We need a small electric fixed-wing drone for surveillance and mapping. The buyers are survey and security crews who own their aircraft, fly most working days from fields and farm tracks, and mend them in a van or a small workshop. One person carries it, puts it together and throws it by hand, with no rail and no runway. Plan on 300 a year.

It carries 0.35 kg of cameras, and those are settled. There's a gimbal camera, 40 mm across and 65 mm long, that must see ahead, straight down and out to both sides. The mapping camera looks down and has a body of 56 x 60 x 36 mm with a 38 mm lens. The third is a standard 19 mm pilot camera facing ahead. Crews already charge 14.8 V packs. They want at least 40 minutes in the air, and they change packs and take the wings off without tools. Keep it under 3.2 kg at take-off and 1.9 m of span, with nothing longer than 1.1 m once it's taken down. It has to stand a 3.8 g pull-up, 5 g in the throw, and touching down at 1.5 m/s of sink on rough grass with some sideways drift. It will get caught in showers. The video radio gives off 6 W and must not overheat while the aircraft waits on the ground. Somebody standing next to it must be able to cut the motor from outside and leave the controls live.

We're a normal small-aircraft builder: machining, sheet metal, laser cutting, composite lay-up and assembly in house or nearby, with outside suppliers for plastics and foam moulding, castings, 3D printing, thermoforming, wire work, electronics and the usual model and drone parts.

The designer's answer:

**Throwing 2.8 kg**

The throw decides the wing. I estimate 2.8 kg ready to fly, or 27.5 N. With 1,700 mm of span and 212 mm of chord over the inner half, the wing has 33 dm². At a lift coefficient of 1.1 it stalls at √(2 × 27.5 / (1.225 × 0.33 × 1.1)) = 11 m/s. At the full 3.2 kg that becomes 12 m/s. Stretching to 1.9 m would add about 4 dm² and take only 6% off the stall speed, while each panel grows by 100 mm and the root bending with it. I stay at 1.7 m for now; the wind that the throw then needs is an open miss, taken up in the check below.

The gimbal wants the nose, so a propeller in front is out: its disc would cross every picture taken ahead. Two motors on the wing would clear the view but double the drive parts that a crew must keep. One pusher at the stern does the job. I choose 7 x 4 inches. Its disc stays about 60 mm above the skid's tip, where a 10 inch disc would leave 23 mm in rough grass. At launch it takes about 0.19 N m at 21,000 rpm, or 420 W, and at 56% static efficiency that gives 15 N. The 1,500 rpm/V motor is rated at 0.21 N m, so launch is inside its rating, but only just.

For cruise I assume a lift-to-drag ratio of 8: 3.4 N at 17 m/s is 58 W, and at 45% drive efficiency about 130 W, or 9 A. Radio, cameras and controls add roughly 1.5 A. A 14.8 V, 9 Ah pack then lasts 51 minutes to empty, or 41 with a fifth left.

An upright V-tail keeps both surfaces out of the grass and needs two servos. A tailplane with a fin needs a third surface, and its panels would sit nearer the stubble.

**Foam outside, plywood inside**

At 300 a year a set of foam moulds pays, and crews can glue foam in a van. A laminated shell would mean 300 lay-ups and slower repairs. So the fuselage halves, wings, tail panels and control surfaces are bead foam of 45 g/L. The fuselage parts on its centre plane, with 1.5° of draft and flanks 7.5 to 10 mm thick. The wing's trailing edge is 3 mm thick so that beads fill it.

Foam alone won't take the landing. At 1.5 m/s the aircraft brings 3.2 J, and if tyre and turf give 17 mm the force peaks near 380 N. Spread over the fork's 38 x 26 mm flange that is 0.38 MPa, more than I trust this foam with. The fork therefore screws to a printed block that is glued to the front former and tenoned through the battery floor. Behind it runs a box of 3 mm birch plywood, with side frames 66 mm apart inside. Laser-cut tabs and slots locate it, and formers spread its load into grooves in the foam. At the stern the skid runs up through the fin as a hollow strut to a plywood tail former, for 45 N upward with 22 N sideways. In drift the wheel takes 60 N sideways with 121 N upward.

In a 3.8 g pull-up each wing lifts about 45 N, net of its own weight, taken at 400 mm from the centre. Two 9.8 x 8 mm carbon joiners cross the fuselage and slide into 12 x 10 mm tubes in the wings. If the front one takes everything, the moment at the side frame is 45 × 0.364 = 16.4 N m, and over 51 mm³ that is 320 MPa. I expect roll-wrapped tube to hold about twice that. One M4 thumb screw per wing stops it from sliding off, and the aileron plug mates by itself, floating 0.8 mm so that it carries no wing load.

There are 34 different nylon fittings, from hatches to horns. Tools for all of them make no sense at this volume, so they are printed in PA12 powder, with front hatch, centre cover and rear deck 1.3 mm thick. The motor plate is 2.5 mm aluminium, which also carries heat into the air leaving the stern.

**A pack that belongs under the mast**

To balance the motor, the 600 g pack has to sit well forward, under the antenna mast, where no hatch can open. It is strapped to a tray that drops in behind the mast and slides 135 mm forward on T-feet in the floor's slot. A stop with a thumb screw holds it. In a 5 g throw the pack pushes back with 0.6 × 5 × 9.81 = 29 N. A cord pulls the tray out again.

The pack has two outlets. The drive's lead runs through a red arming plug in the port flank behind the wing, and pulling it stops the motor alone. The other outlet feeds a power board with a servo rail for each side and a separate rail for the autopilot.

**Seeing out, and keeping the radio cool**

The gimbal sits behind a 64 mm dome, vacuum formed from smoked polycarbonate. The foam starts 7 mm behind the lens's rear edge when the camera looks down, and 19 mm farther out, so the whole lens is clear to atan(7/19) = 20° aft. Roll of ±120° covers both sides. Gimbal and radio share one carrier, which slides out forward after one screw. The mapping camera hangs on rubber buffers above a belly hatch, and the pilot camera goes into the chin from below.

The radio can't rely on flight for its air. It has its own fan, fed by an inlet in the belly. At 1 L/s its 6 W warm the air by 5 K; I estimate the case at 20 K above outside. The air leaves round the mapping camera's lens.

**Control surfaces**

All four take the same 20 g servo, rated at 0.1 N m with 0.3 N m at stall. At 17 m/s the air presses with 177 Pa. On an aileron of 314 x 50 mm at 25°, with a hinge coefficient of 0.3, that makes 0.04 N m, and 0.07 N m at the 22 m/s of a 3.8 g pull-up. Arms and horns are both 15 mm long, so the surface follows the servo one to one, and ball links on threaded rods allow trimming. The tail linkage lies inside the fuselage.

**Building and mending**

The plywood box is glued up with its wiring sockets on the bench. Box, mast, skid, tail connector and firewall go into the starboard half, and the port half closes over them on four pegs. Most of what fails in service comes out through an opening: motor from the stern, nose forward, wheel from below, wing servos on their covers, boards under the centre cover and rear deck. Most leads have a plug and slack.

**Check against the brief**

- Cameras: sizes met as drawn. The three are entered at 324 g, so the full 350 adds 26 g. Whether the 44 mm window, 22 mm below the mapping lens, clears the picture's corners must be worked out from the sensor's size.
- View ahead, down and to both sides: met; 20° aft with the whole lens.
- 14.8 V: met.
- Span: met, 1.70 m. Longest piece taken down: met, 0.96 m with the propeller on.
- Mass: 2.8 kg estimated against 3.2; to be weighed.
- 40 minutes: 41 with a fifth in reserve, on assumed drag; each minute of climb at 33 A takes about 2 more from that; to be flown.
- Packs and wings without tools: met, with magnets, thumb screws and plugs.
- 3.8 g, 5 g and the landing: the joiners are sized above. Fork, gear block, skid and battery stop have only their forces, and need their stresses worked out; all to be load-tested.
- Motor cut from outside with the controls live: met.
- Showers: the deck has a rain lip and the stern drains through the skid, but servos, power board and motor are unsealed, and the air scoop's mouth faces the rain. Sealed servos and a coated board must come first; then to be tested.
- Radio on the ground: to be tested.
- Hand launch: missed in still air with a level throw, otherwise to be tested, and the weakest point. Thrust is 0.55 of the weight and the stall is 11 m/s, so a calm day will be hard work. The propeller also passes the thrower's hand, so the autopilot must hold the motor off until 0.3 s after the push of the throw has ended, and then start it only if the aircraft moves at more than 5 m/s over the ground, which one still held after a broken-off throw doesn't. This setting isn't in the model yet. The hand holds the belly about 0.5 m ahead of the disc, where it is 135 mm wide and a grip has still to be drawn. Thrown at 8 m/s, the aircraft covers 2.4 m in 0.3 s, so the disc is 1.9 m beyond the point of release, and an arm follows through by less than 1 m. The wait costs speed and height when both are short: about 0.4 m/s at the drag of cruise, and up to 0.44 m of fall before the motor starts. In still air the aircraft is then 3.4 m/s short of its flying speed, and at (15 - 3.4) / 2.8 = 4.1 m/s² it needs another 0.8 s. Thrown level, it sinks about 2.6 m by then, even with what lift the wing has, and that is more than the height of the hand. A level throw at 8 m/s therefore needs about 3.4 m/s of wind, and the path of an upward one on a calm day must be worked out before the test. If that falls short too, the wing needs more area or the drive more thrust. No crew may throw this aircraft until the setting has been proved with the propeller off and the throw has been tested with it.

Two repair weaknesses remain open. The tail panels' rods are glued into their connector, so a broken tail is a glue job. The small flank covers are glued too, and must be cut out before a new tail goes in. The tail horns' screws don't need that: they are reached from above with the air scoop off. The rods need clamps and the covers screws, unless the buyers, still to be asked, will do such glue jobs in a van.

design.py (build123d, millimetres) builds the pieces and their assembly, and ends with product, the parts list, where each made piece names the folder of its shop programs. Its other words: bodies: what moves as one, the first standing still; joins: how the copies of a body hold; joints: a tree, each at 0 in the pose drawn; loops: pins that close a linkage; cables: drawn only; order: each copy with the way it comes from, and how far; show: about six seconds of the product at work; yearly: how many are made in a year; spec: the ratings, loads, sizes and flows of such a product; drives: what moves each axis; tools: tool points with their payload; balances: it walks, flies, swims or balances. Part 1 of 4:

FILE: design.py
"""Fixed-wing surveillance UAV: bead-foam airframe, V-tail, pusher propeller. x to port, y aft, z up."""
import math
from functools import cache
from itertools import accumulate

from build123d import *


DRAFT = 1.5  # degrees, on moulded foam
LEAN = math.tan(math.radians(DRAFT))
PLY = 3  # birch plywood
SKIN = 1.3  # wall of printed covers
GLUE = 0.1  # bond line
SEAM = 0.3  # gap round a cover
SIDES = (1, -1)  # port, starboard
THROW = 25  # degrees each way, on every control surface

# Fuselage: y, half width, belly, top, fullness above, fullness below
HULL = [(46, 36, 119, 191, 2, 2), (56, 43, 113, 199, 2.5, 2.6), (70, 50, 108, 207, 3.2, 3.2), (100, 58, 99, 215, 4.5, 4), (140, 63, 90, 222, 6, 4.5),
        (200, 67, 80, 225, 5.5, 5), (280, 68, 70, 225, 4.5, 5), (390, 68, 66, 219, 4.5, 5), (460, 67, 69, 217, 5, 5), (540, 64, 79, 216, 5, 5),
        (600, 61, 83, 213, 5, 5), (660, 57, 87, 207, 5.5, 5), (730, 53, 94, 202, 6, 5), (815, 50, 103, 197, 6, 5), (890, 46, 112, 191, 5, 4.5),
        (930, 42, 118, 185, 4, 4), (948, 37, 123, 179, 3, 3)]
NOSE_Y, STERN_Y = HULL[0][0], HULL[-1][0]
BROW = [(NOSE_Y, 0), (56, 1.5), (70, 2.5), (110, 4), (190, 4), (250, 2), (330, 0), (STERN_Y, 0)]  # y and height of the ridge that runs from the dome along each shoulder of the nose
BROW_SHAPE = (-0.3, -0.9, 0.7, 0.5, 0.1)  # share of it, from the middle of the flank upward
WALLS, ROOF_EXTRA = [(74, 8.5), (160, 8), (440, 8), (600, 7.5), (760, 7.5), (810, 8), (890, 8), (924, 10)], 2  # y and foam wall, and what the top has more
ROOM_Y = (74, 924)
GROOVE_WALL, GROOVE_PLAY = 6, 0.8  # foam left outside a former, and room for the foam's shrinkage at the frame's ends
SEAM_PEGS, SEAM_PEG_D, SEAM_PEG_H = [(62, 193), (194, 78), (690, 88), (862, 52)], 6, 4  # y and z of the cones that line up the halves
CHIN = [(94, 108), (110, 62), (255, 70), (300, 76), (300, 108)]
CHIN_HALF, CHIN_R = 30, 4
FIN = [(610, 110), (765, 45), (864, 32), (914, 126), (900, 150), (620, 150)]
FIN_HALF, FIN_R, FIN_WALL = 12, 9, 5
FIN_CELL = [(712, 85), (768, 63), (864, 63), (888, 104), (880, 130), (712, 115)]  # cored out
CHIN_CELL = [(204, 74), (240, 76), (240, 100), (204, 100)]  # cored out
BAY_HALF, TAIL_BAY_HALF, HATCH_HALF = 36, 30, 39.5  # the opening in the top, and the hatches on it
HATCH_Y, DECK_END, BAY_END = 316, 794, 902
FLANK_WINDOW = [(868, 162), (902, 162), (902, 171), (912, 171), (912, 200), (868, 200)]
FLANK_SEAM, FLANK_SEAM_X = [(829, 162), (852, 162), (852, 176), (850.8, 176), (850.8, 163.2), (829, 163.2)], 47  # the panel line ahead of it, and its floor
BELLY_L, BELLY_W, BELLY_Z, BELLY_SLOPE = 102, 80, 72, 5  # the hatch under the mapping camera
BELLY_IN_L, BELLY_IN_W, BELLY_SCREW, PORT_Y, PORT_D = 83, 64, 46, 497, 44

# Nose, chin, wheel, skid, mast
DOME_R, DOME_Y, DOME_Z, DOME_WALL = 32, 40, 155, 1
DOME_LAP = 3  # the dome's skirt runs on into the foam, and is bonded to the ring there, behind the camera's view
RING_D, RING_WALL, RING_SCREW = 54, 2, 23
KEY_W, KEY_R, LOCK_Y, NOSE_SOCKET = 8, 29, 62, (20, 14, 2)  # the ring's key, the screw under it, and the socket that both sit in
RAIL_X, RAIL_T, RAIL_H, LEG_W, LINK_Y = 19.5, 2.5, 14, 18, 135  # the nose carrier
INLET_Y, INLET_W, INLET_KNEE, INLET_VANES = (72, 93), 36, 127, (-6, 6)  # the link's air inlet in the belly, ahead of the chin
EO_Y, EO_BALL, EO_WIDE, EO_LENS, EO_BASE, EO_L, EO_HOLES = 31, 40, 30, 16, 34, 65, 21  # surveillance camera in its gimbal
PILOT_Y, PILOT_Z, PILOT_BODY, PILOT_DEEP, PILOT_LENS, PILOT_LENS_L, PILOT_HOLE = 118, 81, 19, 16, 14, 10, 16  # the 19 mm micro camera standard
WHEEL_Y, WHEEL_Z, WHEEL_D, WHEEL_W, HUB_D = 163, 54, 40, 14, 20
PILOT_SLIDE, CRADLE_HALF, CRADLE_Y, CRADLE_Z, CRADLE_CHEEK, CRADLE_SCREW = 6, 18, (114, 135.5), 63.5, 12, (15, 140)
AXLE_D, AXLE_BORE = 4, 3.1
FORK_HALF, FORK_L, FORK_Z, FORK_T, FORK_WING, FORK_HOLES, FORK_KEY = 10, 26, 76, 2.5, 19, (30, 16), 10
GEAR_Z, GEAR_HALF, GEAR_RIB_X, GEAR_TENON, GEAR_TOP = FORK_Z + FORK_T, 20, 9, 20, 123  # the block between fork and plywood frame
SKID_T, SKID_Y, SKID_TIP, SKID_TOP = 6, (788, 852), (832, 1), 56
STRUT_Y, STRUT_HALF, STRUT_FOOT, STRUT_HEAD, STRUT_PEG = 812, FIN_HALF - FIN_WALL - GLUE, 46, (20, 115, 131, 2), (14, 123, 4)  # the skid's strut in the fin, its flange and pegs
DRAIN, LIMBER_D = 4, 10  # the stern's ways out for rain, through the skid and under the rear former
TAIL_FORMER_Y, TAIL_FORMER_ARM, TAIL_FORMER_STEM, TAIL_FORMER_TAB = 838, 9, 84, (22, 32)
MAST_Y, MAST_Z, MAST_LEAN, MAST_H, MAST_D, MAST_TOP_D = 274, 221, 4, 80, 40, 33
FOOT_D, FOOT_FLANGE, FOOT_H, FOOT_T, MAST_SCREW_R = 30, 44, 6, 2.5, 10
SMA_D, SMA_HOLE = 6.35, 6.5  # SMA bulkhead, 1/4-36

# Wing: x, leading edge, trailing edge, rise of the underside, thickness
ROOT_X, WING_Z, LE, TE, TE_T = 39.5, 212, 388, 600, 3  # a trailing edge that fills with beads
WING = [(ROOT_X, LE, TE, 0, 26), (430, LE, TE, 0, 26), (520, 393, TE, 0, 25), (600, 404, TE, 0, 24), (664, 414, TE, 0, 23), (720, 423, TE, 0, 21),
        (770, 446, TE, 0, 17), (805, 479, TE, 3, 14), (830, 519, 599, 9, 10), (845, 554, 596, 15, 6), (850, 574, 592, 17, 4.5)]
# Flat-bottomed section, from the trailing edge over the nose: share of chord, share of thickness
AEROFOIL = [(0.9, 0.34), (0.8, 0.5), (0.7, 0.66), (0.6, 0.8), (0.5, 0.92), (0.4, 0.99), (0.3, 0.99), (0.2, 0.9), (0.1, 0.71), (0.04, 0.52), (0.005, 0.37),
            (0, 0.25), (0.005, 0.13), (0.04, 0.04), (0.09, 0), (0.16, 0)]
AILERON_X, AILERON_L, AILERON_Y, AILERON_R, END_GAP = 506, 314, 550, 7, 1
AILERON_Z = WING_Z + AILERON_R
AILERON_HINGES = (-135, -45, 45, 135)
SPAR_Y, SLEEVE_Y, SPAR_D, SPAR_BORE, SPAR_L, SLEEVE_L, SPAR_SEAT = 455, 520, 12, 10, 600, 240, 2
JOINER_D, JOINER_BORE, JOINER_L = 9.8, 8, 530
JOINER_PLAY, STOP_L = 0.5, 8  # at each end of a joiner
SPAR_COVER_T, SPAR_COVER = 3, [(ROOT_X, 405), (440, 405), (735, 446), (735, 537), (330, 537), (305, 571), (ROOT_X, 571)]
# Cells cored out above that cover: from x, to x, from y, to y, ceiling at the front and at the back
WING_CELLS = [(55, 235, 409, 444, 225.5, 232), (243, 430, 409, 444, 225.5, 232), (438, 540, 424, 444, 226.5, 230), (58, 282, 466, 509, 232.5, 229), (290, 453, 466, 525, 232.5, 227),
              (533, 642, 466, 525, 229, 226), (650, 729, 457, 525, 224, 224), (58, 298, 547, 566, 222.5, 219.5)]
SPAR_Z = WING_Z + SPAR_COVER_T + SPAR_D / 2
BOLT_Y, BOLT_BOSS, BOLT_BOSS_L = (SPAR_Y + SLEEVE_Y) / 2, 11, 7  # midway between the joiners, with room for a finger on each side
LEAD_Y, LEAD_Z, LEAD_W, LEAD_TURN, BAY_LEAD_Y = 536, 219, 12, 296, 472  # the aileron lead's way, behind the rear sleeve and on to the servo
PLUG_W, PLUG_H, PLUG_L = 11, 6, 8  # three-pin wing connector
PLUG_FLOAT, PLUG_FLANGE, PLUG_BODY = 0.8, (15, 9, 1), 10  # the plug floats in the root rib by so much each way, which is more than the joiners' play

# V-tail, in its own plane: span from the centre line, leading edge, trailing edge, half thickness
TAIL_Z, TAIL_ANGLE, TAIL_ROOT = 146.5, 42, 58
TAIL_SET = 4  # degrees, nose down, against the cambered wing's moment: about 4 degrees of up ruddervator trim the cruise and 10 the flare
TAIL = [(TAIL_ROOT, 787, 927, 7.5), (160, 829, 943, 6.5), (245, 863, 955, 5.5), (270, 875, 958, 4.8), (284, 889, 959, 4), (294, 908, 959, 3), (299, 921, 958, 2.4)]
TAIL_FOIL = [(1, 0.7), (0.75, 0.9), (0.45, 1.03), (0.22, 0.92), (0.07, 0.62), (0, 0.22)]
RUDDER_Y, RUDDER_SWEEP, RUDDER_GAP, RUDDER_FROM = 890, 9, 0.6, 2.5
# Ruddervator, along its hinge: distance, chord behind the hinge, nose radius
RUDDER = [(RUDDER_FROM, 37, 5.2), (105, 36, 4.5), (190, 35, 3.8), (222, 33.5, 3.1), (240, 31, 2.3), (249, 25, 1.8)]
RUDDER_HINGES = (40, 185)
CUFF_L, CUFF_W, CUFF_T = 25, 24, 1  # the horn's cheeks, let into both faces of the ruddervator
PIVOT_D, PIVOT_L, PIVOT_OUT, BEARING_FOOT = 3, 16, 8, 14  # the horn's pin and its bearing
ROD_D, ROD_L, ROD_Y, ROD_SWEEP, ROD_IN = 4, 175, (822, 852), 14, 38  # tail spars
ROOF_S, ROOF_T, ROOF_Y, ROOF_HALF, ROOF_Z, ROOF_FLANGE_Y = 29, 2.5, (805, 860), 43, 155, 808  # tail connector
TRAY_Y, TRAY_POST, TRAY_Z, TRAY_TAB, TRAY_PEG, TRAY_PEG_D = 758, 811, 190, 3, (27, -8), 3  # tail servo tray
DECK_POST, SCOOP_POSTS, POST_Z, POST_D, TONGUE_T = 799, (828, 852), 195, 8, 2.5
SCOOP = [(795, 68, 224), (830, 60, 215), (865, 47, 204), (890, 33, 197), (912, 22, 193)]  # y, half width, crown
SCOOP_LIP = 11
RIB_T, RIB_H = 2, 5  # under the scoop
LAP_Y, WELL, WELL_Y, WELL_Z = 586, (24, 28), 606, 203  # the deck's rain lip under the centre cover, and its finger well
HOOK_W, HOOK_L, HOOK_Z, HOOK_T = 30, 7, 212.3, 1.5  # the front hatch's tongue
FAIRING_Y, FAIRING_Z, FAIRING_D, FAIRING_H = 718, 206, 80, 14
FAIRING_TOP = [(8, -21), (23, 0), (14, 18)]  # half of its flat top
FAIRING_SCREW, GNSS_D, GNSS_H = 25.5, 44, 9

# Servos and linkages
SERVO_L, SERVO_W, SERVO_UP, SERVO_DOWN, SERVO_COLLAR, SERVO_OFF, SERVO_LEAD = 28.8, 13.8, 6, 18, 3.2, 7.5, -14  # 20 g servo; its output lies off the middle
EARS_L, EARS_T, EARS_PITCH = 39.5, 2, 34.5
ARM_R, ARM_T, ARM_Z = 15, 2, 12
WIRE_D, WIRE_THREAD, WIRE_END, HORN_HOLE = 2, 10, 8, 2.2  # M2 pushrods, which end so far short of each ball
BALL_D, BALL_Z, EYE_D, EYE_T, EYE_L = 4.8, 3.3, 7, 3, 15  # M2 ball links
SERVO_PLUG = (8, 4.6, 5)
HINGE_D, HINGE_L, HINGE_AFT, KNUCKLE_R, KNUCKLE_W, NOTCH_W, NOTCH_DEEP = 2.5, 20, 15, 1.7, 4.2, 5.4, 2.5
BAY_X, BAY_Y, BAY_L, BAY_W, BAY_IN_L, BAY_IN_W, BAY_SCREW, LID_T = 493, 499, 64, 58, 40, 46, 26, 1.5
WING_SERVO_Y, WING_SERVO_Z = BAY_Y - SERVO_OFF, WING_Z + LID_T + GLUE + SERVO_W / 2
TAIL_LEVER, TAIL_SERVO_AHEAD = -17, 97

# Drive
PROP_Z, PROP_D, PROP_PITCH, PROP_HUB, PROP_HUB_H = 150, 178, 102, 14, 8  # 7 x 4 inch
MOTOR_Y = 925
MOTOR_D, MOTOR_H, MOTOR_BASE, MOTOR_FOOT, STATOR_D, MOTOR_HOLES, SHAFT_D, STUD_L = 37.3, 30, 32, 4, 31, 19, 5, 16  # size 3115, M3 on a 19 mm cross
OUTLET = (31, 23)  # half axes of the opening round the motor
MOUNT_T, MOUNT_HOLES, MOUNT_RIM, FIREWALL_WINDOW = 2.5, (44, 18), 4.5, (34, 40)  # the motor's aluminium plate, whose screws stand beside the bell
FIREWALL_Y = MOTOR_Y - MOUNT_T
ESC, ESC_Y, MR60 = (30, 66, 12), 770, (21, 8.5, 14)
REAR_FLOOR, REAR_FLOOR_Z = (90, 60), 120

# Plywood frame and what it carries
FRAME_Y, FRAME_Z, FRAME_IN = (160, 640), 104, BAY_HALF - PLY
MID_FORMER_Y, FLOOR_Z, FLOOR_END, SHELF_Z, SHELF_FROM, TAB = 438, 109, 444, 171, 455, 20
FLOOR_TABS, SHELF_TABS, END_TABS = (185, 300, 415), (480, 550, 615), (130, 175)
BATTERY, STRAP_PITCH, STRAP_W, STRAP_T = (38, 112, 69), 56, 20, 1.5
SLED_T, SLED_FOOT, SLED_TRAVEL = 1.6, 1.8, 135  # the pack's tray: its wall, the room for the straps under it, and its way from the hatch
SLED_W, SLED_L = BATTERY[0] + 2 * (STRAP_T + 0.4 + SLED_T), BATTERY[1] + 2 * SLED_T + 0.4
TRACK_W, KEYHOLE_W, SHOE_PITCH, SHOE_L = 12, 24, 88, 12  # the slot in the floor, and the tray's two T-feet in it
BRIDGE_Y, BRIDGE_Z, BRIDGE_H, BRIDGE_DEEP, STOP_T, STOP_W = HATCH_Y + 4, 194, 12, 10, 4, 16  # the stop behind the tray, and the bridge that it is screwed to
SLED_Y = 190  # with the tray's front here, against the gear block, the aircraft balances at y = 439, a tenth of its mean chord ahead of its neutral point
BATTERY_Y, BATTERY_Z = SLED_Y + SLED_L / 2, FLOOR_Z + PLY + SLED_FOOT + SLED_T
MAGNETS = [(378, 212), (420, 224), (550, 220), (648, 200)]  # y, height of the faces that meet; the last pair sits on the rear former
MAGNET_X, MAGNET_D, MAGNET_H, SEAT_W, SEAT_H, PEG = 28, 6, 3, 10, 6, 6
MAP_BODY, MAP_LENS, MAP_LENS_L, MAP_HOLES = (56, 60, 36), 38, 28, 40
DAMPER_D, DAMPER_H, DAMPERS = 8, 10, (50, 68)
AUTOPILOT, AUTOPILOT_Y, PAD_T = (44, 84, 13), 509, 3
# The autopilot's sockets, no two alike: x and y from its middle, and the plug's sizes
AUTOPILOT_SOCKETS = {"supply": ((12, 33), (9, 4.6, 8)), "pulses": ((-8, 33), (16, 4.6, 8)), "satellite": ((2, 14), (13, 4.6, 8)), "receiver": ((-14, -6), (7, 4.6, 8))}
GNSS_PLUG = AUTOPILOT_SOCKETS["satellite"][1]
BOARD, BOARD_Y, BOARD_T, BOARD_HOLES, SPACER_H = (62, 68), 602, 1.6, (53, 59), 6
BOARD_Z = SHELF_Z + PLY + SPACER_H
# Where the leads meet the power board, from its middle
SOCKETS = {"supply": (25, -16), "port aileron": (27, -1), "starboard aileron": (-27, -18), "link": (-26.5, -3), "camera": (-26.5, 14), "autopilot": (13, -30), "pulses": (-7, -30),
           "port ruddervator": (14, 30), "throttle": (0, 30), "starboard ruddervator": (-14, 30)}
COAX_Z, CHEEK_X, CHEEK_Z, PHASE_HOLE, PHASE_AT = 199, 45, 130, 8, 11  # where leads pass the formers and the motor's plate
LINK, LINK_HOLES = (38, 38, 18), (30.5, 30.5)  # the 30.5 mm stack pattern
LINK_FINS, LINK_FIN_H, LINK_FIN_T, FAN = 11, 9, 0.8, (30, 30, 10)  # the link's heat sink, and the 30 mm fan on it
HOOD_END = LINK_Y - LINK[2] - LINK_FIN_H - SEAM
RECEIVER, RECEIVER_AT = (9, 40, 20), (425, 180)
XT60, XT30 = (16, 8, 16), (10.2, 5.2, 12)
XT60_X, XT30_X, HOLDER_Y, HOLDER_Z, HOLDER_DEEP = 11, -12, 448, 201, 10  # the pack's sockets stand on edge behind the tray's way out, with 16 mm or more for a finger on both flanks of each plug
ARMING_X, ARMING_Z = 58, 160  # the arming plug, in the port flank behind the wing
LINK_PLUG, GIMBAL_PLUG, LINK_PLUG_R = (12, 6, 8), (10, 5, 8), 11
M2, M3, PILOT_2, INSERT_M3, INSERT_M4 = 2.4, 3.4, 1.7, 4, 5  # holes
UP, DOWN = (Align.CENTER, Align.CENTER, Align.MIN), (Align.CENTER, Align.CENTER, Align.MAX)


# ---------------------------------------------------------------- lines of the skin
def between(rows, at):
    """The row whose first value is at, on curves through the rows that never overshoot them."""
    rates = [[(v - u) / (b[0] - a[0]) for u, v in zip(a, b)] for a, b in zip(rows, rows[1:])]
    slopes = [rates[0], *([2 * p * q / (p + q) if p * q > 0 else 0 for p, q in zip(a, b)] for a, b in zip(rates, rates[1:])), rates[-1]]
    k = min(max(sum(r[0] <= at for r in rows) - 1, 0), len(rows) - 2)
    h = rows[k + 1][0] - rows[k][0]
    t = (at - rows[k][0]) / h
    return [a + t * t * (3 - 2 * t) * (b - a) + t * (1 - t) * h * ((1 - t) * p - t * q) for a, b, p, q in zip(rows[k], rows[k + 1], slopes[k], slopes[k + 1])]


def even(rows, count, first=None, last=None):
    """So many rows from first to last, closer where the shape changes fast."""
    first, last = first or rows[0][0], last or rows[-1][0]
    fine = [between(rows, first + (last - first) * k / 2000) for k in range(2001)]
    run = [0, *accumulate(math.dist(a, b) for a, b in zip(fine, fine[1:]))]
    return [fine[min(sum(s < run[-1] * k / (count - 1) for s in run), 2000)] for k in range(count)]


def knots(points):
    """Even knots of a cubic curve with these control points."""
    spans = len(points) - 3
    return [0] * 3 + [k / spans for k in range(spans + 1)] + [1] * 3


def hull_top(y, x=0):
    """Height of the fuselage's top."""
    _, half, belly, top, full, _ = between(HULL, y)
    return (top + belly) / 2 + ((top - belly) / 2 - LEAN * x) * (1 - (x / half) ** full) ** (1 / full)


def hull_section(row, wall):
    """Port half of a section. It leans in from the centre seam, and the end sections lean toward the middle, for draft."""
    y, half, belly, top, above, below = row
    rake = LEAN * (NOSE_Y + STERN_Y - 2 * y) / (STERN_Y - NOSE_Y)
    points, brow = [], between(BROW, y)[1]
    for k in range(-12, 13):
        turn, full = math.pi / 2 * math.sin(k * math.pi / 24), above if k > 0 else below
        x = (half - wall + 1) * abs(math.cos(turn)) ** (2 / full) * (abs(k) < 12) - 1
        x += brow * BROW_SHAPE[k] if 0 <= k < len(BROW_SHAPE) else 0
        z = math.copysign(abs(math.sin(turn)) ** (2 / full), k) * ((top - belly) / 2 - wall - LEAN * x)
        points.append((x, y + rake * x, (top + belly) / 2 + z))
    curve = Edge.make_bspline(points, knots(points), 3)
    return Face(Wire([curve, Edge.make_line(points[-1], points[0])]))


@cache
def hull(wall=0, first=None, last=None, count=44):
    with BuildPart() as body:
        loft([hull_section(row, wall) for row in even(HULL, count, first, last)])
    return body.part


def room():
    """The inside of the fuselage."""
    with BuildPart() as body:
        loft([hull_section((*row[:3], row[3] - ROOF_EXTRA, *row[4:]), between(WALLS, row[0])[1]) for row in even(HULL, 36, *ROOM_Y)])
    return body.part


def wing_section(row):
    x, front, back, rise, thick = row
    z, edge = WING_Z + rise, min(TE_T, thick / 2)
    curve = [(back, z + edge), *((front + (back - front) * c, z + max(thick * t, edge * (2 - c) if c > 0.5 else 0)) for c, t in AEROFOIL)]
    with BuildSketch(Plane.YZ.offset(x)) as section:
        with BuildLine():
            BSpline(curve, knots(curve), 3)
            Polyline(curve[-1], (back, z), curve[0])
        make_face()
    return section.sketch


def tail_section(row):
    """Section of the fixed tail panel, which ends ahead of the ruddervator's nose."""
    s, front, _, half = row
    along = (s - TAIL_ROOT) / math.cos(math.radians(RUDDER_SWEEP))
    back = RUDDER_Y + along * math.sin(math.radians(RUDDER_SWEEP)) - between(RUDDER, along)[2] - RUDDER_GAP - 0.3
    face = [(front + (back - front) * c, half * t) for c, t in TAIL_FOIL]
    curve = [*face, *[(y, -z) for y, z in reversed(face)]]
    with BuildSketch(Plane.YZ.offset(s)) as section:
        with BuildLine():
            BSpline(curve, knots(curve), 3)
            ThreePointArc((back, -face[0][1]), (back + 0.3, 0), face[0])
        make_face()
    return section.sketch


def flap_section(x, chord, radius, edge, drop=0):
    """A control surface's section: a round nose about the hinge, and flat faces to a trailing edge that lies drop below it."""
    with BuildSketch(Plane.YZ.offset(x)) as section:
        with BuildLine():
            ThreePointArc((0, radius), (-radius, 0), (0, -radius))
            Polyline((0, -radius), (chord, -drop - edge / 2), (chord, -drop + edge / 2), (0, radius))
        make_face()
    return section.sketch


def outline(points, plane=Plane.XY, radius=0):
    with BuildSketch(plane) as sketch:
        with BuildLine():
            Polyline(*points, close=True)
        make_face()
        if radius:
            fillet(sketch.vertices(), radius)
    return sketch.sketch


def box(u0, u1, v0, v1):
    return [(u0, v0), (u1, v0), (u1, v1), (u0, v1)]


def both(half):
    """A symmetric outline from its half."""
    return [*half, *((-u, v) for u, v in reversed(half) if u)]


def pocket(points, depth, start=-1):
    """A drafted body from the centre seam outward, through a side view's points."""
    with BuildPart() as body:
        face = outline(points, Plane.YZ.offset(start)).face()
        extrude(face if face.normal_at().X > 0 else -face, depth - start, taper=DRAFT)
    return body.part


def seat_of(points, half):
    """The drafted room for a fitting of this side view and half width, with its bond line."""
    with BuildPart() as body:
        with BuildSketch(Plane.YZ.offset(-1)):
            add(outline(points))
            offset(amount=GLUE + LEAN * (half + 1), kind=Kind.INTERSECTION)
        extrude(amount=half + GLUE + 1, taper=DRAFT)
    return body.part


def former_half(y, grow=0):
    """Half the outline of a former, which sits in a groove of the foam. The tail's ends under the tail connector."""
    _, half, belly, top = (round(v) for v in between(HULL, y)[:4])
    w, low, high, corner = half - GROOVE_WALL - round(between(BROW, y)[1] / 2) + grow, belly + GROOVE_WALL - grow, top - GROOVE_WALL + grow, half // 4
    high = min(high, WING_Z - 3 + grow) if LE < y < TE else high
    rise = round(LEAN * (w - corner), 1)
    upper = [(w, ROOF_Z - GLUE + 6 * grow), (0, ROOF_Z - GLUE + 18 * grow)] if y == TAIL_FORMER_Y else [(w, high - corner), (w - corner, high - rise), (0, high)]
    return [(0, low), (w - corner, low + rise), (w, low + corner), *upper]


def tail_plane(side):
    """x along the tail's span, y aft."""
    c, s = math.cos(math.radians(TAIL_ANGLE)), math.sin(math.radians(TAIL_ANGLE))
    return Plane((0, 0, TAIL_Z), (side * c, 0, s), (-s, 0, side * c)).location


def panel_plane(side):
    """The same, turned nose down about the ruddervator's root."""
    return tail_plane(side) * Pos(0, RUDDER_Y, 0) * Rotation(side * TAIL_SET, 0, 0) * Pos(0, -RUDDER_Y, 0)


RUDDER_IN_TAIL = Location((TAIL_ROOT, RUDDER_Y, 0), (0, 0, RUDDER_SWEEP))
RODS_IN_TAIL = [Location((TAIL_ROOT, y, 0), (0, 0, ROD_SWEEP)) * Location((-ROD_IN, 0, 0), (0, 90, 0)) for y in ROD_Y]
PANEL_IN_TAIL = Location((TAIL_ROOT, sum(ROD_Y) / 2, 0))  # at the root, between the spars
TAIL_IN_PANEL = PANEL_IN_TAIL.inverse()
MAST_AT = Location((0, MAST_Y, MAST_Z), (-MAST_LEAN, 0, 0))
BELLY_AT = Location((0, PORT_Y, BELLY_Z), (BELLY_SLOPE, 0, 0)) * Rotation(0, 0, 90)
AFT = Rotation(-90, 0, 0)  # turns z to point aft
TO_PORT = Rotation(0, 90, 0)  # turns z to point to port
FLIP, FORWARD = Rotation(180, 0, 0), Rotation(90, 0, 0)  # turn z to point down, forward
GIMBAL_Y = EO_Y - EO_BALL / 2 + EO_L  # the gimbal's rear face
PLATE_Y = GIMBAL_Y + DAMPER_H  # the carrier's front plate
RIM_Y = NOSE_Y + DOME_LAP  # the dome's rim
RIM_FLARE = LEAN * (RIM_Y - DOME_Y)


def inlet_side(wall=0):
    """Side view of the air inlet, from its mouth in the belly up to the nose carrier's hood; with wall, of its passage."""
    (front, back), top = INLET_Y, DOME_Z - LINK[1] / 2 - 0.5
    near, far = PLATE_Y + RING_WALL + SEAM + wall, HOOD_END - wall
    mouth = [(y + wall * shift, between(HULL, y)[2] + 1 - wall) for y, shift in ((front, 0.6), (back, -1.9))]
    return [*mouth, (far, INLET_KNEE - 4 + wall / 3), (far, top), (near, top), (near, INLET_KNEE - wall / 3)]


# ---------------------------------------------------------------- foam
@cache
def fuselage_outside():
    """Port half with its chin and fin, less the seats of wing and tail."""
    with BuildPart() as chin:
        add(pocket(CHIN, CHIN_HALF))
        fillet(chin.faces().sort_by(Axis.X)[-1].edges(), CHIN_R)
    with BuildPart() as fin:
        extrude(outline(FIN, Plane.YZ.offset(-1), radius=FIN_R + 3).face(), FIN_HALF + 1, dir=(1, 0, 0))
        fillet(fin.faces().sort_by(Axis.X)[-1].edges(), FIN_R)
    with BuildPart() as half:
        add(hull())
        add(chin.part)
        add(fin.part)
        # the wing's seat falls away outward
        seat = [(LE + (TE - LE) * c - SEAM, WING_Z + WING[0][4] * t - GLUE) for c, t in AEROFOIL[-5:]]
        with BuildSketch(Plane.YZ.offset(BAY_HALF - 1)):
            add(outline([*seat, (TE + SEAM, WING_Z - GLUE), (TE + SEAM, WING_Z + 20), (LE - SEAM, WING_Z + 20)]))
        extrude(amount=40, dir=(1, 0, -LEAN), mode=Mode.SUBTRACT)
        # the tail's seat
        seat = [(TAIL_ROOT + 15, TAIL[0][1] - 110), (TAIL_ROOT - GLUE, TAIL[0][1] - 1), (TAIL_ROOT - GLUE, BAY_END - 5), (TAIL_ROOT + 15, BAY_END - 5)]
        extrude(outline(seat, Plane(tail_plane(1))), 25, both=True, mode=Mode.SUBTRACT)
        extrude(outline(FLANK_SEAM, Plane.YZ.offset(FLANK_SEAM_X)), 5, dir=(1, 0, 0), mode=Mode.SUBTRACT)
    return half.part


def hatch_seat(y):
    return hull_top(y, HATCH_HALF) - SKIN


@cache
def fuselage_hollows():
    """What the core forms in the port half."""
    out = [room(), pocket(FIN_CELL, FIN_HALF - FIN_WALL), pocket(CHIN_CELL, CHIN_HALF - 8)]
    high, low = WING_Z + 25, SHELF_Z + 10
    out.append(pocket([(HATCH_Y + 4, low), (TRAY_Y - 60, low - 15), (DECK_END - 5, low - 15), (DECK_END - 5, high), (HATCH_Y + 4, high)], BAY_HALF + GLUE))
    out.append(pocket(box(DECK_END - 20, FLANK_WINDOW[3][0], low - 12, high + 1), TAIL_BAY_HALF))
    for first, last in ((HATCH_Y - SEAM, LE + 6), (TE - 30, DECK_END + SEAM)):  # rebates of hatch and deck
        ys = [first + (last - first) * k / 6 for k in range(7)]
        out.append(pocket([*((y, hatch_seat(y) - SEAM) for y in ys), (last, high + 2), (first, high + 2)], HATCH_HALF + SEAM, start=BAY_HALF - 4))
        out.append(pocket(box(first - 0.9, last + 0.9, min(map(hatch_seat, ys)) - 1.5 if first > LE else hatch_seat(first) - 1.4, high + 3), BAY_HALF - 3))
    out.append(pocket(FLANK_WINDOW, 50))
    for length, half, top in ((BELLY_L + 1, BELLY_W / 2 + SEAM, LID_T + 3 + GLUE), (BELLY_IN_L, BELLY_IN_W / 2, 30), (BELLY_L, POST_D / 2 + 1, 28)):  # the belly hatch's seat, opening and bosses
        spare = LEAN * (half + 1)
        corners = [(BELLY_AT * Pos(u, 0, v)).position for u, v in box(-length / 2 - spare, length / 2 + spare, -half / 4 - 4, top + spare)]
        out.append(pocket([(p.Y, p.Z) for p in corners], half))
    for y, play in ((FRAME_Y[0] - PLY, GROOVE_PLAY), (MID_FORMER_Y, GLUE), (FRAME_Y[1], GROOVE_PLAY), (TAIL_FORMER_Y, GLUE), (FIREWALL_Y - PLY, GLUE)):  # grooves, which widen toward the seam and lead the formers in
        points = former_half(y, GLUE)
        deep = points[2][0]
        mouth = play + LEAN * (deep + 1)
        with BuildPart() as groove:
            extrude(outline([(-1, points[0][1]), *points[1:-1], (-1, points[-1][1])], Plane.XZ.offset(5 - y)), PLY + 10, dir=(0, 1, 0))
            add(pocket(box(y - mouth, y + PLY + mouth, 0, WING_Z + 30), deep + 1, start=-2), mode=Mode.INTERSECT)
        out.append(groove.part)
    for y0, y1, z, thick, half in ((ESC_Y - REAR_FLOOR[1] / 2, ESC_Y + REAR_FLOOR[1] / 2, REAR_FLOOR_Z, PLY, REAR_FLOOR[0] / 2), (ROOF_FLANGE_Y, ROOF_Y[1], ROOF_Z, ROOF_T, ROOF_HALF),
                                   (LOCK_Y - NOSE_SOCKET[1] / 2, LOCK_Y + NOSE_SOCKET[1] / 2, DOME_Z - KEY_R - NOSE_SOCKET[2], 10, NOSE_SOCKET[0] / 2)):
        start = half - 16 if half > 16 else -1
        spare = GLUE + LEAN * (half - start)
        out.append(pocket(box(y0 - spare, y1 + spare, z - spare, z + thick + spare), half + GLUE, start))
    out.append(pocket(box(WHEEL_Y - WHEEL_D / 2 - 1, WHEEL_Y + WHEEL_D / 2 + 1, WHEEL_Z, FORK_Z + 1), FORK_HALF + GLUE))
    front, back = WHEEL_Y - FORK_L / 2, WHEEL_Y + FORK_L / 2  # the gear block's seat, open below for the fork
    out.append(seat_of([(front, WHEEL_Z + 2), (back, WHEEL_Z + 2), (back, GEAR_Z + FORK_T), (SLED_Y, FLOOR_Z - 6), (front, FLOOR_Z - 6)], GEAR_HALF))
    (first, second, *rest) = inlet_side()
    out.append(seat_of([(first[0], first[1] - 4), (second[0], second[1] - 4), second, *rest, first], INLET_W / 2))
    out.append(pocket(box(NOSE_Y - 3, ROOM_Y[0] + 2, DOME_Z - KEY_R - 0.5, DOME_Z - 20), KEY_W / 2 + 1))  # way for the nose ring's key
    # the pilot camera's bay, open below, and the shaft for its lead
    front, back, roof_z = CRADLE_Y[0] - 1, PILOT_Y + PILOT_DEEP, PILOT_Z + PILOT_BODY / 2 + 2.5
    ear, slid = CRADLE_SCREW[1] + PILOT_SLIDE + 6, back + PILOT_SLIDE + 1
    out.append(pocket([(front, WHEEL_Z - 2), (ear, WHEEL_Z - 2), (ear, FORK_Z + 6.5), (slid, FORK_Z + 6.5), (slid, roof_z),
                       (back, roof_z), (back, PILOT_Z + 45), (front, PILOT_Z + 45)], CRADLE_HALF + 0.5))
    out.append(pocket(box(SKID_Y[0] - 0.2, SKID_Y[1] + 0.2, 25, SKID_TOP + 0.2), SKID_T / 2 + GLUE))
    out.append(seat_of(box(STRUT_Y, TAIL_FORMER_Y, STRUT_FOOT, TAIL_FORMER_STEM), STRUT_HALF))
    with BuildPart() as bores:
        with Locations(Pos(0, NOSE_Y - 2, DOME_Z) * AFT):
            Cylinder(RING_D / 2 + SEAM, ROOM_Y[0] - NOSE_Y + 6, align=UP)
            Cylinder(DOME_R + RIM_FLARE + SEAM, DOME_LAP + SKIN + SEAM + 2, align=UP)
        with BuildPart():  # this core ends flush with the chin, and leaves no flash
            with Locations(Pos(0, PILOT_Y + 1, PILOT_Z) * AFT):
                Cylinder(PILOT_HOLE / 2, 26, align=DOWN)
            add(pocket(CHIN, CHIN_HALF), mode=Mode.INTERSECT)
        with BuildSketch(Plane.XZ.offset(1 - FIREWALL_Y)):
            with Locations((0, PROP_Z)):
                Ellipse(*OUTLET)
        extrude(amount=FIREWALL_Y - STERN_Y - 3)
        with Locations(MAST_AT):
            Cylinder(MAST_D / 2 + 0.2, 12, align=UP)
            Cylinder(FOOT_D / 2 + GLUE, 2 * FOOT_H + 4)
        with Locations(MAST_AT * Pos(0, 0, -FOOT_H + GLUE)):
            Cylinder(FOOT_FLANGE / 2 + 0.3, 10, align=DOWN)
        with Locations((0, LOCK_Y, DOME_Z - KEY_R), *[MAST_AT * Pos(0, end * MAST_SCREW_R, -130) for end in SIDES]):
            Cylinder(3.5, 26, align=DOWN)  # a driver's way to the screws of nose and mast, and the belly's drains
    return out + list(bores.solids())


@cache
def fuselage_half():
    with BuildPart() as half:
        add(fuselage_outside())
        add(fuselage_hollows(), mode=Mode.SUBTRACT)
        with Locations(*[panel_plane(1) * rod for rod in RODS_IN_TAIL]):
            Cylinder(ROD_D / 2 + GLUE, ROD_IN + 5, align=UP, mode=Mode.SUBTRACT)  # drilled
        split(bisect_by=Plane.YZ)
    return half.part


def mirrored(part, about=Plane.YZ):
    return part.mirror(about)


def seam_pegs(play=0):
    """Cones on the starboard half; with play, their sockets in the port half."""
    with BuildPart() as pegs:
        with Locations(*[Pos(-1, y, z) * TO_PORT for y, z in SEAM_PEGS]):
            Cone(SEAM_PEG_D / 2 + play, SEAM_PEG_D / 2 - 1 + play, SEAM_PEG_H + 1 + 3 * play, align=UP)
    return list(pegs.solids())


def port_hollows():
    """What the port half's core forms besides: those sockets, and the window of the arming plug."""
    y, spare = FRAME_Y[1] + PLY, GLUE + LEAN * 14
    return [*seam_pegs(GLUE), pocket(box(y - spare, y + XT60[1] + spare, ARMING_Z - XT60[0] / 2 - spare, ARMING_Z + XT60[0] / 2 + spare), ARMING_X + 3, start=ARMING_X - 11)]


def make_port_fuselage():
    with BuildPart() as half:
        add(fuselage_half())
        add(port_hollows(), mode=Mode.SUBTRACT)
    return half.part


def make_starboard_fuselage():
    with BuildPart() as half:
        add(mirrored(fuselage_half()))
        add(seam_pegs())
    return half.part


@cache
def wing_outside():
    with BuildPart() as wing:
        loft([wing_section(row) for row in even(WING, 46)])
    return wing.part


@cache
def wing_hollows():
    """What the lower half of the mould forms in the port wing."""
    under, out = Plane.XY.offset(WING_Z - 1), []
    for y, radius, z, end in ((SPAR_Y, SPAR_D / 2 + GLUE, SPAR_Z, BAY_HALF + SPAR_L + 3), (SLEEVE_Y, SPAR_D / 2 + GLUE, SPAR_Z, BAY_HALF + SLEEVE_L + 3),
                              (BOLT_Y, BOLT_BOSS / 2 + GLUE, SPAR_Z, ROOT_X + BOLT_BOSS_L + 4)):
        with BuildPart() as channel:
            with BuildSketch(Plane.YZ.offset(ROOT_X - 2)):
                with BuildLine():
                    arc = ThreePointArc((y - radius, z), (y, z + radius), (y + radius, z))
                    Polyline(arc @ 1, (y + radius + 0.3, WING_Z - 1), (y - radius - 0.3, WING_Z - 1), arc @ 0)
                make_face()
            extrude(amount=end - ROOT_X + 2, dir=(1, 0, 0))
        out.append(channel.part)
    bay = lambda length, width: box(BAY_X - length / 2, BAY_X + length / 2, BAY_Y - width / 2, BAY_Y + width / 2)
    cover = [(x + (0.2 if x > ROOT_X else -2), y + math.copysign(0.2, y - SPAR_Y)) for x, y in SPAR_COVER]
    near, far = LEAD_Y - LEAD_W / 2, LEAD_Y + LEAD_W / 2
    channel = [(ROOT_X - 2, near), (LEAD_TURN, near), (LEAD_TURN + 9, near - 12), (LEAD_TURN + 23, near - 12), (LEAD_TURN + 5, far), (ROOT_X - 2, far)]
    for x0, x1, y0, y1, z0, z1 in WING_CELLS:
        with BuildPart() as cell:
            extrude(outline(box(x0, x1, y0, y1), under), WING[0][4], taper=DRAFT)
            split(bisect_by=Plane((x0, y0, z0), (1, 0, 0), (0, z0 - z1, y1 - y0)), keep=Keep.BOTTOM)
        out.append(cell.part)
    for points, top, taper in ((cover, WING_Z + SPAR_COVER_T, 0), (channel, LEAD_Z + 4, DRAFT),
                               (box(ROOT_X - 3, BAY_HALF + PLUG_BODY + 3, SLEEVE_Y, LEAD_Y + PLUG_W / 2 + 3.5), LEAD_Z + 4.4, DRAFT),  # room for the plug to float
                               (box(BAY_X - 45, BAY_X - 8, BAY_LEAD_Y - LEAD_W / 2 + 1, BAY_LEAD_Y + LEAD_W / 2), SPAR_Z + 4, DRAFT),
                               (bay(BAY_L + 0.8, BAY_W + 0.8), WING_Z + LID_T + 3 + GLUE, DRAFT), (bay(BAY_IN_L + 1, BAY_IN_W), WING_SERVO_Z + SERVO_W / 2 + 0.5, DRAFT),
                               (bay(BAY_L - 2, 10), WING_Z + LID_T + 7, DRAFT)):
        with BuildPart() as recess:
            extrude(outline(points, under), top - WING_Z + 1, taper=taper)
        out.append(recess.part)
    with BuildPart() as cove:  # the aileron's bay, with a lip over its nose
        front, length = AILERON_Y - AILERON_R, AILERON_L + 2 * END_GAP
        points = [(front - 1, WING_Z - 1), (TE + 5, WING_Z - 1), (TE + 4, WING_Z + 22), (front + 4, WING_Z + 22), (front + 3.4, AILERON_Z + AILERON_R + 0.4), (front + 0.4, AILERON_Z + 4.6), (front - 0.7, AILERON_Z + 1)]
        extrude(outline(points, Plane.YZ.offset(AILERON_X - length / 2)), length, dir=(1, 0, 0))
    return out + [cove.part]


@cache
def make_port_wing():
    with BuildPart() as wing:
        add(wing_outside())
        add(wing_hollows(), mode=Mode.SUBTRACT)
        with Locations(*[Pos(AILERON_X + x, AILERON_Y, AILERON_Z) * AFT for x in AILERON_HINGES]):
            Cylinder(HINGE_D / 2 + GLUE / 2, HINGE_L + 1, align=DOWN, mode=Mode.SUBTRACT)  # drilled
    return wing.part


def make_starboard_wing():
    return mirrored(make_port_wing())


def make_spar_cover():
    with BuildPart() as cover:
        with BuildSketch():
            add(outline(SPAR_COVER))
            with Locations((BAY_X, BAY_Y)):
                RectangleRounded(BAY_L + 2 * SEAM, BAY_W + 2 * SEAM, 3, mode=Mode.SUBTRACT)
        extrude(amount=SPAR_COVER_T)
    return cover.part


def hinge_notches(stations):
    with BuildPart() as notches:
        with Locations(*[(x, NOTCH_DEEP - 10, 0) for x in stations]):
            Box(NOTCH_W, 20, 20)
    return notches.part


def hinge_holes(stations):
    with BuildPart() as holes:
        with Locations(*[Pos(x, 0, 0) * AFT for x in stations]):
            Cylinder(HINGE_D / 2 + GLUE / 2, HINGE_AFT + 1, align=UP)
    return holes.part


HORN_SLOT = (4, 22, 6)  # from, to and depth of the horn's tongue in an aileron


def aileron_moulded():
    with BuildPart() as aileron:
        extrude(flap_section(0, TE - AILERON_Y, AILERON_R, TE_T, AILERON_R - TE_T / 2), AILERON_L / 2, both=True)
        add(hinge_notches(AILERON_HINGES), mode=Mode.SUBTRACT)
        with Locations((0, sum(HORN_SLOT[:2]) / 2, -AILERON_R)):
            Box(ARM_T + 2 * GLUE, HORN_SLOT[1] - HORN_SLOT[0] + 2 * GLUE, 2 * (HORN_SLOT[2] + GLUE), mode=Mode.SUBTRACT)
    return aileron.part


def make_aileron():
    with BuildPart() as aileron:
        add(aileron_moulded())
        add(hinge_holes(AILERON_HINGES), mode=Mode.SUBTRACT)
    return aileron.part


@cache
def tail_outside():
    with BuildPart() as panel:
        loft([TAIL_IN_PANEL * tail_section(row) for row in even(TAIL, 26)])
    return panel.part


def make_tail_panel():
    with BuildPart() as panel:
        add(tail_outside())
        with Locations(*[TAIL_IN_PANEL * rod for rod in RODS_IN_TAIL]):
            Cylinder(ROD_D / 2, ROD_L, align=UP, mode=Mode.SUBTRACT)  # moulded over its spars
        with Locations(*[TAIL_IN_PANEL * RUDDER_IN_TAIL * Pos(x, 0, 0) * AFT for x in RUDDER_HINGES]):
            Cylinder(HINGE_D / 2 + GLUE / 2, HINGE_L + 1, align=DOWN, mode=Mode.SUBTRACT)  # drilled
    return panel.part


def cuff(play=0):
    """Both cheeks of the tail horn; with play, their seats in the ruddervator."""
    _, chord, radius = RUDDER[0]
    with BuildPart() as cheeks:
        with Locations((RUDDER_FROM - 1, -play, 0)):
            Box(CUFF_L + 1 + play, CUFF_W + 2 * play, 4 * radius, align=(Align.MIN, Align.MIN, Align.CENTER))
        core = [(radius - CUFF_T - play, -1), (TE_T / 2 - CUFF_T - play, chord)]
        extrude(outline([(y, z) for z, y in both(core)], Plane.YZ), 2 * CUFF_L, both=True, mode=Mode.SUBTRACT)
    return cheeks.part


def ruddervator_moulded():
    with BuildPart() as rudder:
        loft([flap_section(x, chord, radius, min(TE_T, radius + 0.6)) for x, chord, radius in even(RUDDER, 22)])
        add(hinge_notches(RUDDER_HINGES), mode=Mode.SUBTRACT)
        add(cuff(GLUE), mode=Mode.SUBTRACT)
    return rudder.part


def make_ruddervator():
    with BuildPart() as rudder:
        add(ruddervator_moulded())
        add(hinge_holes(RUDDER_HINGES), mode=Mode.SUBTRACT)
    return rudder.part


# ---------------------------------------------------------------- covers and fittings that show
def crowned(first, last, count, thick=SKIN):
    """A panel of the fuselage's top between two stations."""
    sections = []
    for k in range(count):
        y = first + (last - first) * k / (count - 1)
        edge, crown = hull_top(y, HATCH_HALF), hull_top(y)
        with BuildSketch(Plane.XZ.offset(-y)) as section:
            with BuildLine():
                upper = ThreePointArc((-HATCH_HALF, edge), (0, crown), (HATCH_HALF, edge))
                lower = ThreePointArc((-HATCH_HALF, edge - thick), (0, crown - thick), (HATCH_HALF, edge - thick))
                Line(upper @ 0, lower @ 0)
                Line(upper @ 1, lower @ 1)
            make_face()
        sections.append(section.sketch)
    with BuildPart() as panel:
        loft(sections)
    return panel.part


def with_magnets(cover, stations, top):
    """The cover with a pair of magnet bosses under it at each station."""
    with BuildPart() as part:
        add(cover)
        for y, z in stations:
            with Locations(*[(side * MAGNET_X, y, z) for side in SIDES]):
                Cylinder(SEAT_W / 2 - 0.5, top(y) - z, align=UP)
                Cylinder(MAGNET_D / 2 + GLUE, MAGNET_H, align=UP, mode=Mode.SUBTRACT)
    return part.part


def make_front_hatch():
    """Its tongue hooks under the roof, its ribs centre it between the side frames, and magnets hold its rear edge."""
    root, middle = BRIDGE_Y + 0.5, (HATCH_Y + LE) / 2
    with BuildPart() as hatch:
        add(crowned(HATCH_Y, LE - 2 * SEAM, 5))
        low, high = HOOK_Z - HOOK_T, hull_top(root, HOOK_W / 2) - 0.8
        tongue = [(root - HOOK_L, low), (root + HOOK_T, low), (root + HOOK_T, high), (root, high), (root, HOOK_Z), (root - HOOK_L + 2, HOOK_Z), (root - HOOK_L, low + 0.8)]
        extrude(outline(tongue, Plane.YZ), HOOK_W / 2, both=True)
        edge, top = FRAME_IN - SEAM, hull_top(middle, FRAME_IN) - 0.9
        for side in SIDES:
            rib = [(side * x, z) for x, z in ((edge, top), (edge, top - 3), (edge - 3, top - 8), (edge - 5, top - 8), (edge - 5, top + 0.5))]
            extrude(outline(rib, Plane.XZ.offset(-middle)), RIB_T / 2, both=True)
    return with_magnets(hatch.part, MAGNETS[:1], lambda y: hull_top(y, MAGNET_X) - 1)


def wing_top(y):
    return WING_Z + WING[0][4] * between(AEROFOIL[10::-1], (y - LE) / (TE - LE))[1]


def make_centre_cover():
    with BuildPart() as cover:
        with BuildSketch(Plane.YZ):
            profile = Plane.YZ.to_local_coords(wing_section((0, *WING[0][1:])))
            add(profile)
            with Locations((SKIN, -SKIN)):
                add(profile, mode=Mode.SUBTRACT)
            add(outline(box(LE - 1, TE + 1, WING_Z - 5, WING_Z + 0.5)), mode=Mode.SUBTRACT)
            add(outline(box(LE - 1, LE + 40, WING_Z - 5, WING_Z + 4.5)), mode=Mode.SUBTRACT)
        extrude(amount=BAY_HALF - SEAM, both=True)
    with BuildPart() as trimmed:
        add(with_magnets(cover.part, MAGNETS[1:3], lambda y: wing_top(y) + 2))
        extrude(wing_section((0, *WING[0][1:])), BAY_HALF, both=True, mode=Mode.INTERSECT)
    return trimmed.part

def make_rear_deck():
    with BuildPart() as deck:
        add(crowned(LAP_Y, DECK_END, 10))
        front, half = TE + 2 * SEAM, BAY_HALF - SEAM
        with Locations(*[(side * (half + 5), front - 10, WING_Z) for side in SIDES]):
            Box(10, 20, 20, mode=Mode.SUBTRACT)
        with BuildPart():  # the rim of the rain lip, which sheds what runs off the centre cover onto the deck
            with Locations((0, 0, 8 - SKIN / 2)):
                add(crowned(LAP_Y - 1, front + 1, 3, 8))
            rim = [(LAP_Y, WELL_Z), (TE, WELL_Z), (TE, WING_Z + TE_T - SKIN - SEAM), (LAP_Y, wing_top(LAP_Y) - SKIN - 1.5)]
            extrude(outline(rim, Plane.YZ), half, both=True, mode=Mode.INTERSECT)
            with Locations((0, LAP_Y + SKIN + 10, WING_Z)):
                Box(2 * (half - SKIN), 20, 30, mode=Mode.SUBTRACT)
        with BuildPart():  # the well, from which a finger lifts the centre cover's edge
            with Locations((0, 0, -SKIN / 2)):
                add(crowned(LAP_Y, WELL_Y + WELL[1], 3, 15))
            with BuildSketch(Plane.XY.offset(WELL_Z - SKIN)):
                with Locations((0, WELL_Y)):
                    RectangleRounded(WELL[0] + 2 * SKIN, WELL[1] + 2 * SKIN, 8 + SKIN)
            extrude(amount=20, mode=Mode.INTERSECT)
        with BuildSketch(Plane.XY.offset(WELL_Z)):
            with Locations((0, WELL_Y)):
                RectangleRounded(*WELL, 8)
        extrude(amount=20, mode=Mode.SUBTRACT)
        base = hull_top(FAIRING_Y + FAIRING_D / 2, HATCH_HALF) - 1
        with BuildPart() as plinth:  # level seat of the fairing
            with Locations((0, FAIRING_Y, FAIRING_Z)):
                Cylinder(FAIRING_D / 2 - 1, FAIRING_Z - base + 3, align=DOWN)
            ys = [FAIRING_Y + k * FAIRING_D / 4 for k in range(-2, 3)]
            under = [*((y, hull_top(y, HATCH_HALF) - 1) for y in ys), (ys[-1], base - 9), (ys[0], base - 9)]
            extrude(outline(under, Plane.YZ), FAIRING_D, both=True, mode=Mode.SUBTRACT)
        with Locations((0, FAIRING_Y, FAIRING_Z - SKIN)):
            Cylinder(FAIRING_D / 2 - 1 - SKIN, 15, align=DOWN, mode=Mode.SUBTRACT)
        with Locations(*[(0, FAIRING_Y + y, FAIRING_Z) for y in (-FAIRING_SCREW, FAIRING_SCREW)]):
            Hole(M2 / 2)
        with Locations((0, FAIRING_Y, FAIRING_Z)):
            Box(GNSS_PLUG[0] + 2, GNSS_PLUG[1] + 2, 10, mode=Mode.SUBTRACT)  # for the receiver's plug
        with Locations((0, (DECK_END + DECK_POST) / 2 + 1, POST_Z)):  # tongue under the scoop
            Box(24, DECK_POST - DECK_END + 10, TONGUE_T, align=UP)
        with BuildPart():  # doubler at the tongue's root
            with Locations((0, 0, GLUE - SKIN)):
                add(crowned(DECK_END - 16, DECK_END - 0.5, 3))
            with Locations((0, DECK_END, POST_Z)):
                Box(2 * TAIL_BAY_HALF - 2, 40, 20, mode=Mode.INTERSECT)
        with Locations((0, DECK_POST, POST_Z + TONGUE_T)):
            Hole(M3 / 2)
    return with_magnets(deck.part, MAGNETS[3:], lambda y: hull_top(y, MAGNET_X) - 1)


def make_receiver_fairing():
    def cone(wall):
        with BuildPart() as body:
            with BuildSketch():
                Circle(FAIRING_D / 2 - 1 - 2 * wall)
            with BuildSketch(Plane.XY.offset(FAIRING_H - wall)):
                add(outline(both(FAIRING_TOP), radius=4))
                if wall:
                    offset(amount=-wall / 2)
            loft()
        return body.part

    with BuildPart() as fairing:
        add(cone(0))
        add(cone(SKIN), mode=Mode.SUBTRACT)
        with BuildPart():  # screw bosses
            with BuildSketch():
                with PolarLocations(FAIRING_SCREW + 7, 2, 90):
                    SlotOverall(20, 6)
            extrude(amount=7)
            add(cone(SKIN / 2), mode=Mode.INTERSECT)
        with PolarLocations(FAIRING_SCREW, 2, 90):
            Cylinder(PILOT_2 / 2, 6, align=UP, mode=Mode.SUBTRACT)
    return fairing.part


def scoop_body(wall, rows):
    sections = []
    for y, half, crown in rows:
        foot = hull_top(y) + SEAM
        with BuildSketch(Plane.XZ.offset(-y)) as section:
            with BuildLine():
                arch = ThreePointArc((wall - half, foot - wall), (0, crown - wall), (half - wall, foot - wall))
                Line(arch @ 1, arch @ 0)
            make_face()
        sections.append(section.sketch)
    with BuildPart() as body:
        loft(sections)
    return body.part


def make_scoop():
    front, half, crown = SCOOP[0]
    with BuildPart() as scoop:
        add(scoop_body(0, even(SCOOP, 8)))
        add(scoop_body(SKIN + 0.2, even(SCOOP, 8, front + 2.5, SCOOP[-1][0] - 5)), mode=Mode.SUBTRACT)
        with BuildPart():  # ribs and screw wells
            with Locations(*[(0, y, POST_Z) for y in SCOOP_POSTS]):
                Box(2 * half, RIB_T, crown - POST_Z, align=UP)
            add(scoop_body(SKIN + RIB_H, even(SCOOP, 4, front, SCOOP_POSTS[-1] + 8)), mode=Mode.SUBTRACT)
            with BuildSketch(Plane.XY.offset(POST_Z)):
                add(outline(box(-RIB_T / 2, RIB_T / 2, SCOOP_POSTS[0], SCOOP[3][0] - 5)))
                with Locations(*[(0, y) for y in SCOOP_POSTS]):
                    Circle(5)
            extrude(amount=crown - POST_Z)
            add(scoop_body(SKIN / 2, even(SCOOP, 8)), mode=Mode.INTERSECT)
        with BuildSketch(Plane.XZ.offset(1 - front)):  # the mouth, inside its lip
            with Locations((0, crown - SCOOP_LIP - 75)):
                Circle(75)
        extrude(amount=-5, mode=Mode.SUBTRACT)
        for side in SIDES:  # its edges lie along the tail panels
            with Locations(panel_plane(side) * Pos(TAIL_ROOT + 20, RUDDER_Y - 40, side * (TAIL[0][3] + SEAM - 20))):
                Box(80, 200, 40, mode=Mode.SUBTRACT)
        with Locations(*[(0, y, POST_Z) for y in SCOOP_POSTS]):
            Cylinder(5, 3, align=UP)
            with Locations((0, 0, 30)):
                CounterBoreHole(M3 / 2, 3.4, 28)
    return scoop.part


def make_port_flank_cover():
    with BuildPart() as cover:
        add(hull(0, FLANK_WINDOW[0][0] - 10, FLANK_WINDOW[3][0] + 10, 6))
        add(hull(2.5, FLANK_WINDOW[0][0] - 5, FLANK_WINDOW[3][0] + 5, 6), mode=Mode.SUBTRACT)
        with BuildPart(mode=Mode.INTERSECT):
            with BuildSketch(Plane.YZ.offset(TAIL_BAY_HALF)):
                add(outline(FLANK_WINDOW))
                offset(amount=-GLUE - LEAN * (TAIL_BAY_HALF + 1), kind=Kind.INTERSECTION)
            extrude(amount=20, taper=DRAFT)
        with Locations(panel_plane(1) * RUDDER_IN_TAIL * Pos(0, 0, -4)):  # clear of the horn's shaft and the ruddervator
            Box(60, 100, 60, align=UP, mode=Mode.SUBTRACT)
        with Locations(panel_plane(1) * RUDDER_IN_TAIL * Pos(-SEAM, 0, 0) * TO_PORT):
            Box(60, 100, 30, align=UP, mode=Mode.SUBTRACT)
        with Locations(tail_plane(1) * Pos(TAIL_ROOT - SEAM, RUDDER_Y, 0) * TO_PORT):
            Box(60, 100, 30, align=UP, mode=Mode.SUBTRACT)
    return cover.part


def make_starboard_flank_cover():
    return mirrored(make_port_flank_cover())


def dome_body(radius, rim):
    """A hemisphere on a drafted skirt, which ends so far below its middle."""
    with BuildPart() as body:
        Sphere(radius)
        split(bisect_by=Plane.XY)
        Cone(radius + LEAN * rim, radius, rim, align=DOWN)
    return body.part


def make_dome():
    with BuildPart() as dome:
        add(dome_body(DOME_R, RIM_Y - DOME_Y - GLUE))
        add(dome_body(DOME_R - DOME_WALL, RIM_Y - DOME_Y), mode=Mode.SUBTRACT)
    return dome.part


def make_mast():
    with BuildPart() as mast:
        Cone(MAST_D / 2, MAST_TOP_D / 2, MAST_H, align=UP)
        fillet(mast.edges().sort_by(Axis.Z)[-1], 1)
        Cone(MAST_D / 2 - SKIN, MAST_TOP_D / 2 - SKIN, MAST_H - SKIN, align=UP, mode=Mode.SUBTRACT)
        with BuildSketch():  # screw bosses
            with PolarLocations(MAST_SCREW_R + 7, 2, 90):
                SlotOverall(20, 6)
            Circle(MAST_D / 2 - 0.9, mode=Mode.INTERSECT)
            with PolarLocations(MAST_SCREW_R, 2, 90):
                Circle(PILOT_2 / 2, mode=Mode.SUBTRACT)
        extrude(amount=9)
    return mast.part


def make_skid():
    """The blade runs on up through the fin as a hollow strut, whose flange is pegged and glued to the tail former."""
    (front, back), (y, z), (head_half, head_from, top, head_t), (peg_x, peg_z, peg_d) = SKID_Y, SKID_TIP, STRUT_HEAD, STRUT_PEG
    end = TAIL_FORMER_Y - GLUE
    section = lambda wall: both([(SKID_T / 2 - wall, STRUT_FOOT + wall), (STRUT_HALF - wall, SKID_TOP + wall), (STRUT_HALF - wall, top + wall)])
    with BuildPart() as skid:
        with BuildSketch(Plane.YZ) as blade:
            with BuildLine():
                Polyline((y + 1.5, z - 2), (back, z + 34), (back, SKID_TOP), (front, SKID_TOP), (front, z + 42))
                ThreePointArc((front, z + 42), (front + 16, z + 19), (y + 1.5, z - 2))
            make_face()
            fillet(blade.vertices().sort_by(Axis.Y)[0], 3)
        extrude(amount=SKID_T / 2, both=True)
        with BuildPart():
            extrude(outline(section(0), Plane.XZ.offset(-STRUT_Y)), end - STRUT_Y, dir=(0, 1, 0))
            side = [(STRUT_Y, STRUT_FOOT), (end, STRUT_FOOT), (end, top), (end - head_t, top), (end - 10, REAR_FLOOR_Z + PLY), (STRUT_Y, head_from)]
            extrude(outline(side, Plane.YZ), STRUT_HALF, both=True, mode=Mode.INTERSECT)
            extrude(outline(box(-head_half, head_half, head_from, top), Plane.XZ.offset(-end), radius=3), head_t, dir=(0, -1, 0))
            with Locations(*[Pos(side * peg_x, end, peg_z) * AFT for side in SIDES]):
                Cone(peg_d / 2, peg_d / 2 - 0.3, PLY, align=UP)
        extrude(outline(section(SKIN), Plane.XZ.offset(-STRUT_Y - SKIN)), end - head_t - STRUT_Y - SKIN, dir=(0, 1, 0), mode=Mode.SUBTRACT)
        core = [(front + 4, z + 41), (front + 22, z + 20), (y + 6, z + 18), (back - 4, z + 35), (back - 4, SKID_TOP), (front + 4, SKID_TOP)]
        core_half, (sump_y, sump_z), fin_floor = SKID_T / 2 - 1.5, core[2], FIN_CELL[1][1]
        extrude(outline(core, Plane.YZ), core_half, both=True, mode=Mode.SUBTRACT)  # hollow above its wearing tip
        with Locations(Pos(0, STRUT_Y, fin_floor + DRAIN / 4) * AFT):
            Cylinder(DRAIN / 2, end - STRUT_Y, align=UP, mode=Mode.SUBTRACT)  # both ends of the fin's cell drain into the strut
        outlet = box(sump_y, back, sump_z, sump_z + DRAIN)
        extrude(outline(outlet, Plane.YZ), core_half, both=True, mode=Mode.SUBTRACT)  # and the blade drains aft, through its trailing edge
        with Locations(Pos(0, (front + STRUT_Y) / 2 + 1, SKID_TOP - 7) * TO_PORT):
            Cylinder(4, SKID_T, mode=Mode.SUBTRACT)  # a key for the glue
    return skid.part


def make_wheel_hub():
    with BuildPart() as hub:
        Cylinder(HUB_D / 2, WHEEL_W - 2)
        with Locations((0, 0, WHEEL_W / 2 - 1), (0, 0, 1 - WHEEL_W / 2)):
            Cylinder(HUB_D / 2 - 2, 3, mode=Mode.SUBTRACT)
        Cylinder(3.5, WHEEL_W + 0.4)
        Cylinder(AXLE_D / 2 + 0.1, WHEEL_W + 1, mode=Mode.SUBTRACT)
    return hub.part


def make_tyre():
    with BuildPart() as tyre:
        Cylinder(WHEEL_D / 2, WHEEL_W)
        fillet(tyre.edges().filter_by(GeomType.CIRCLE), 5)
        Cylinder(HUB_D / 2, WHEEL_W, mode=Mode.SUBTRACT)
    return tyre.part
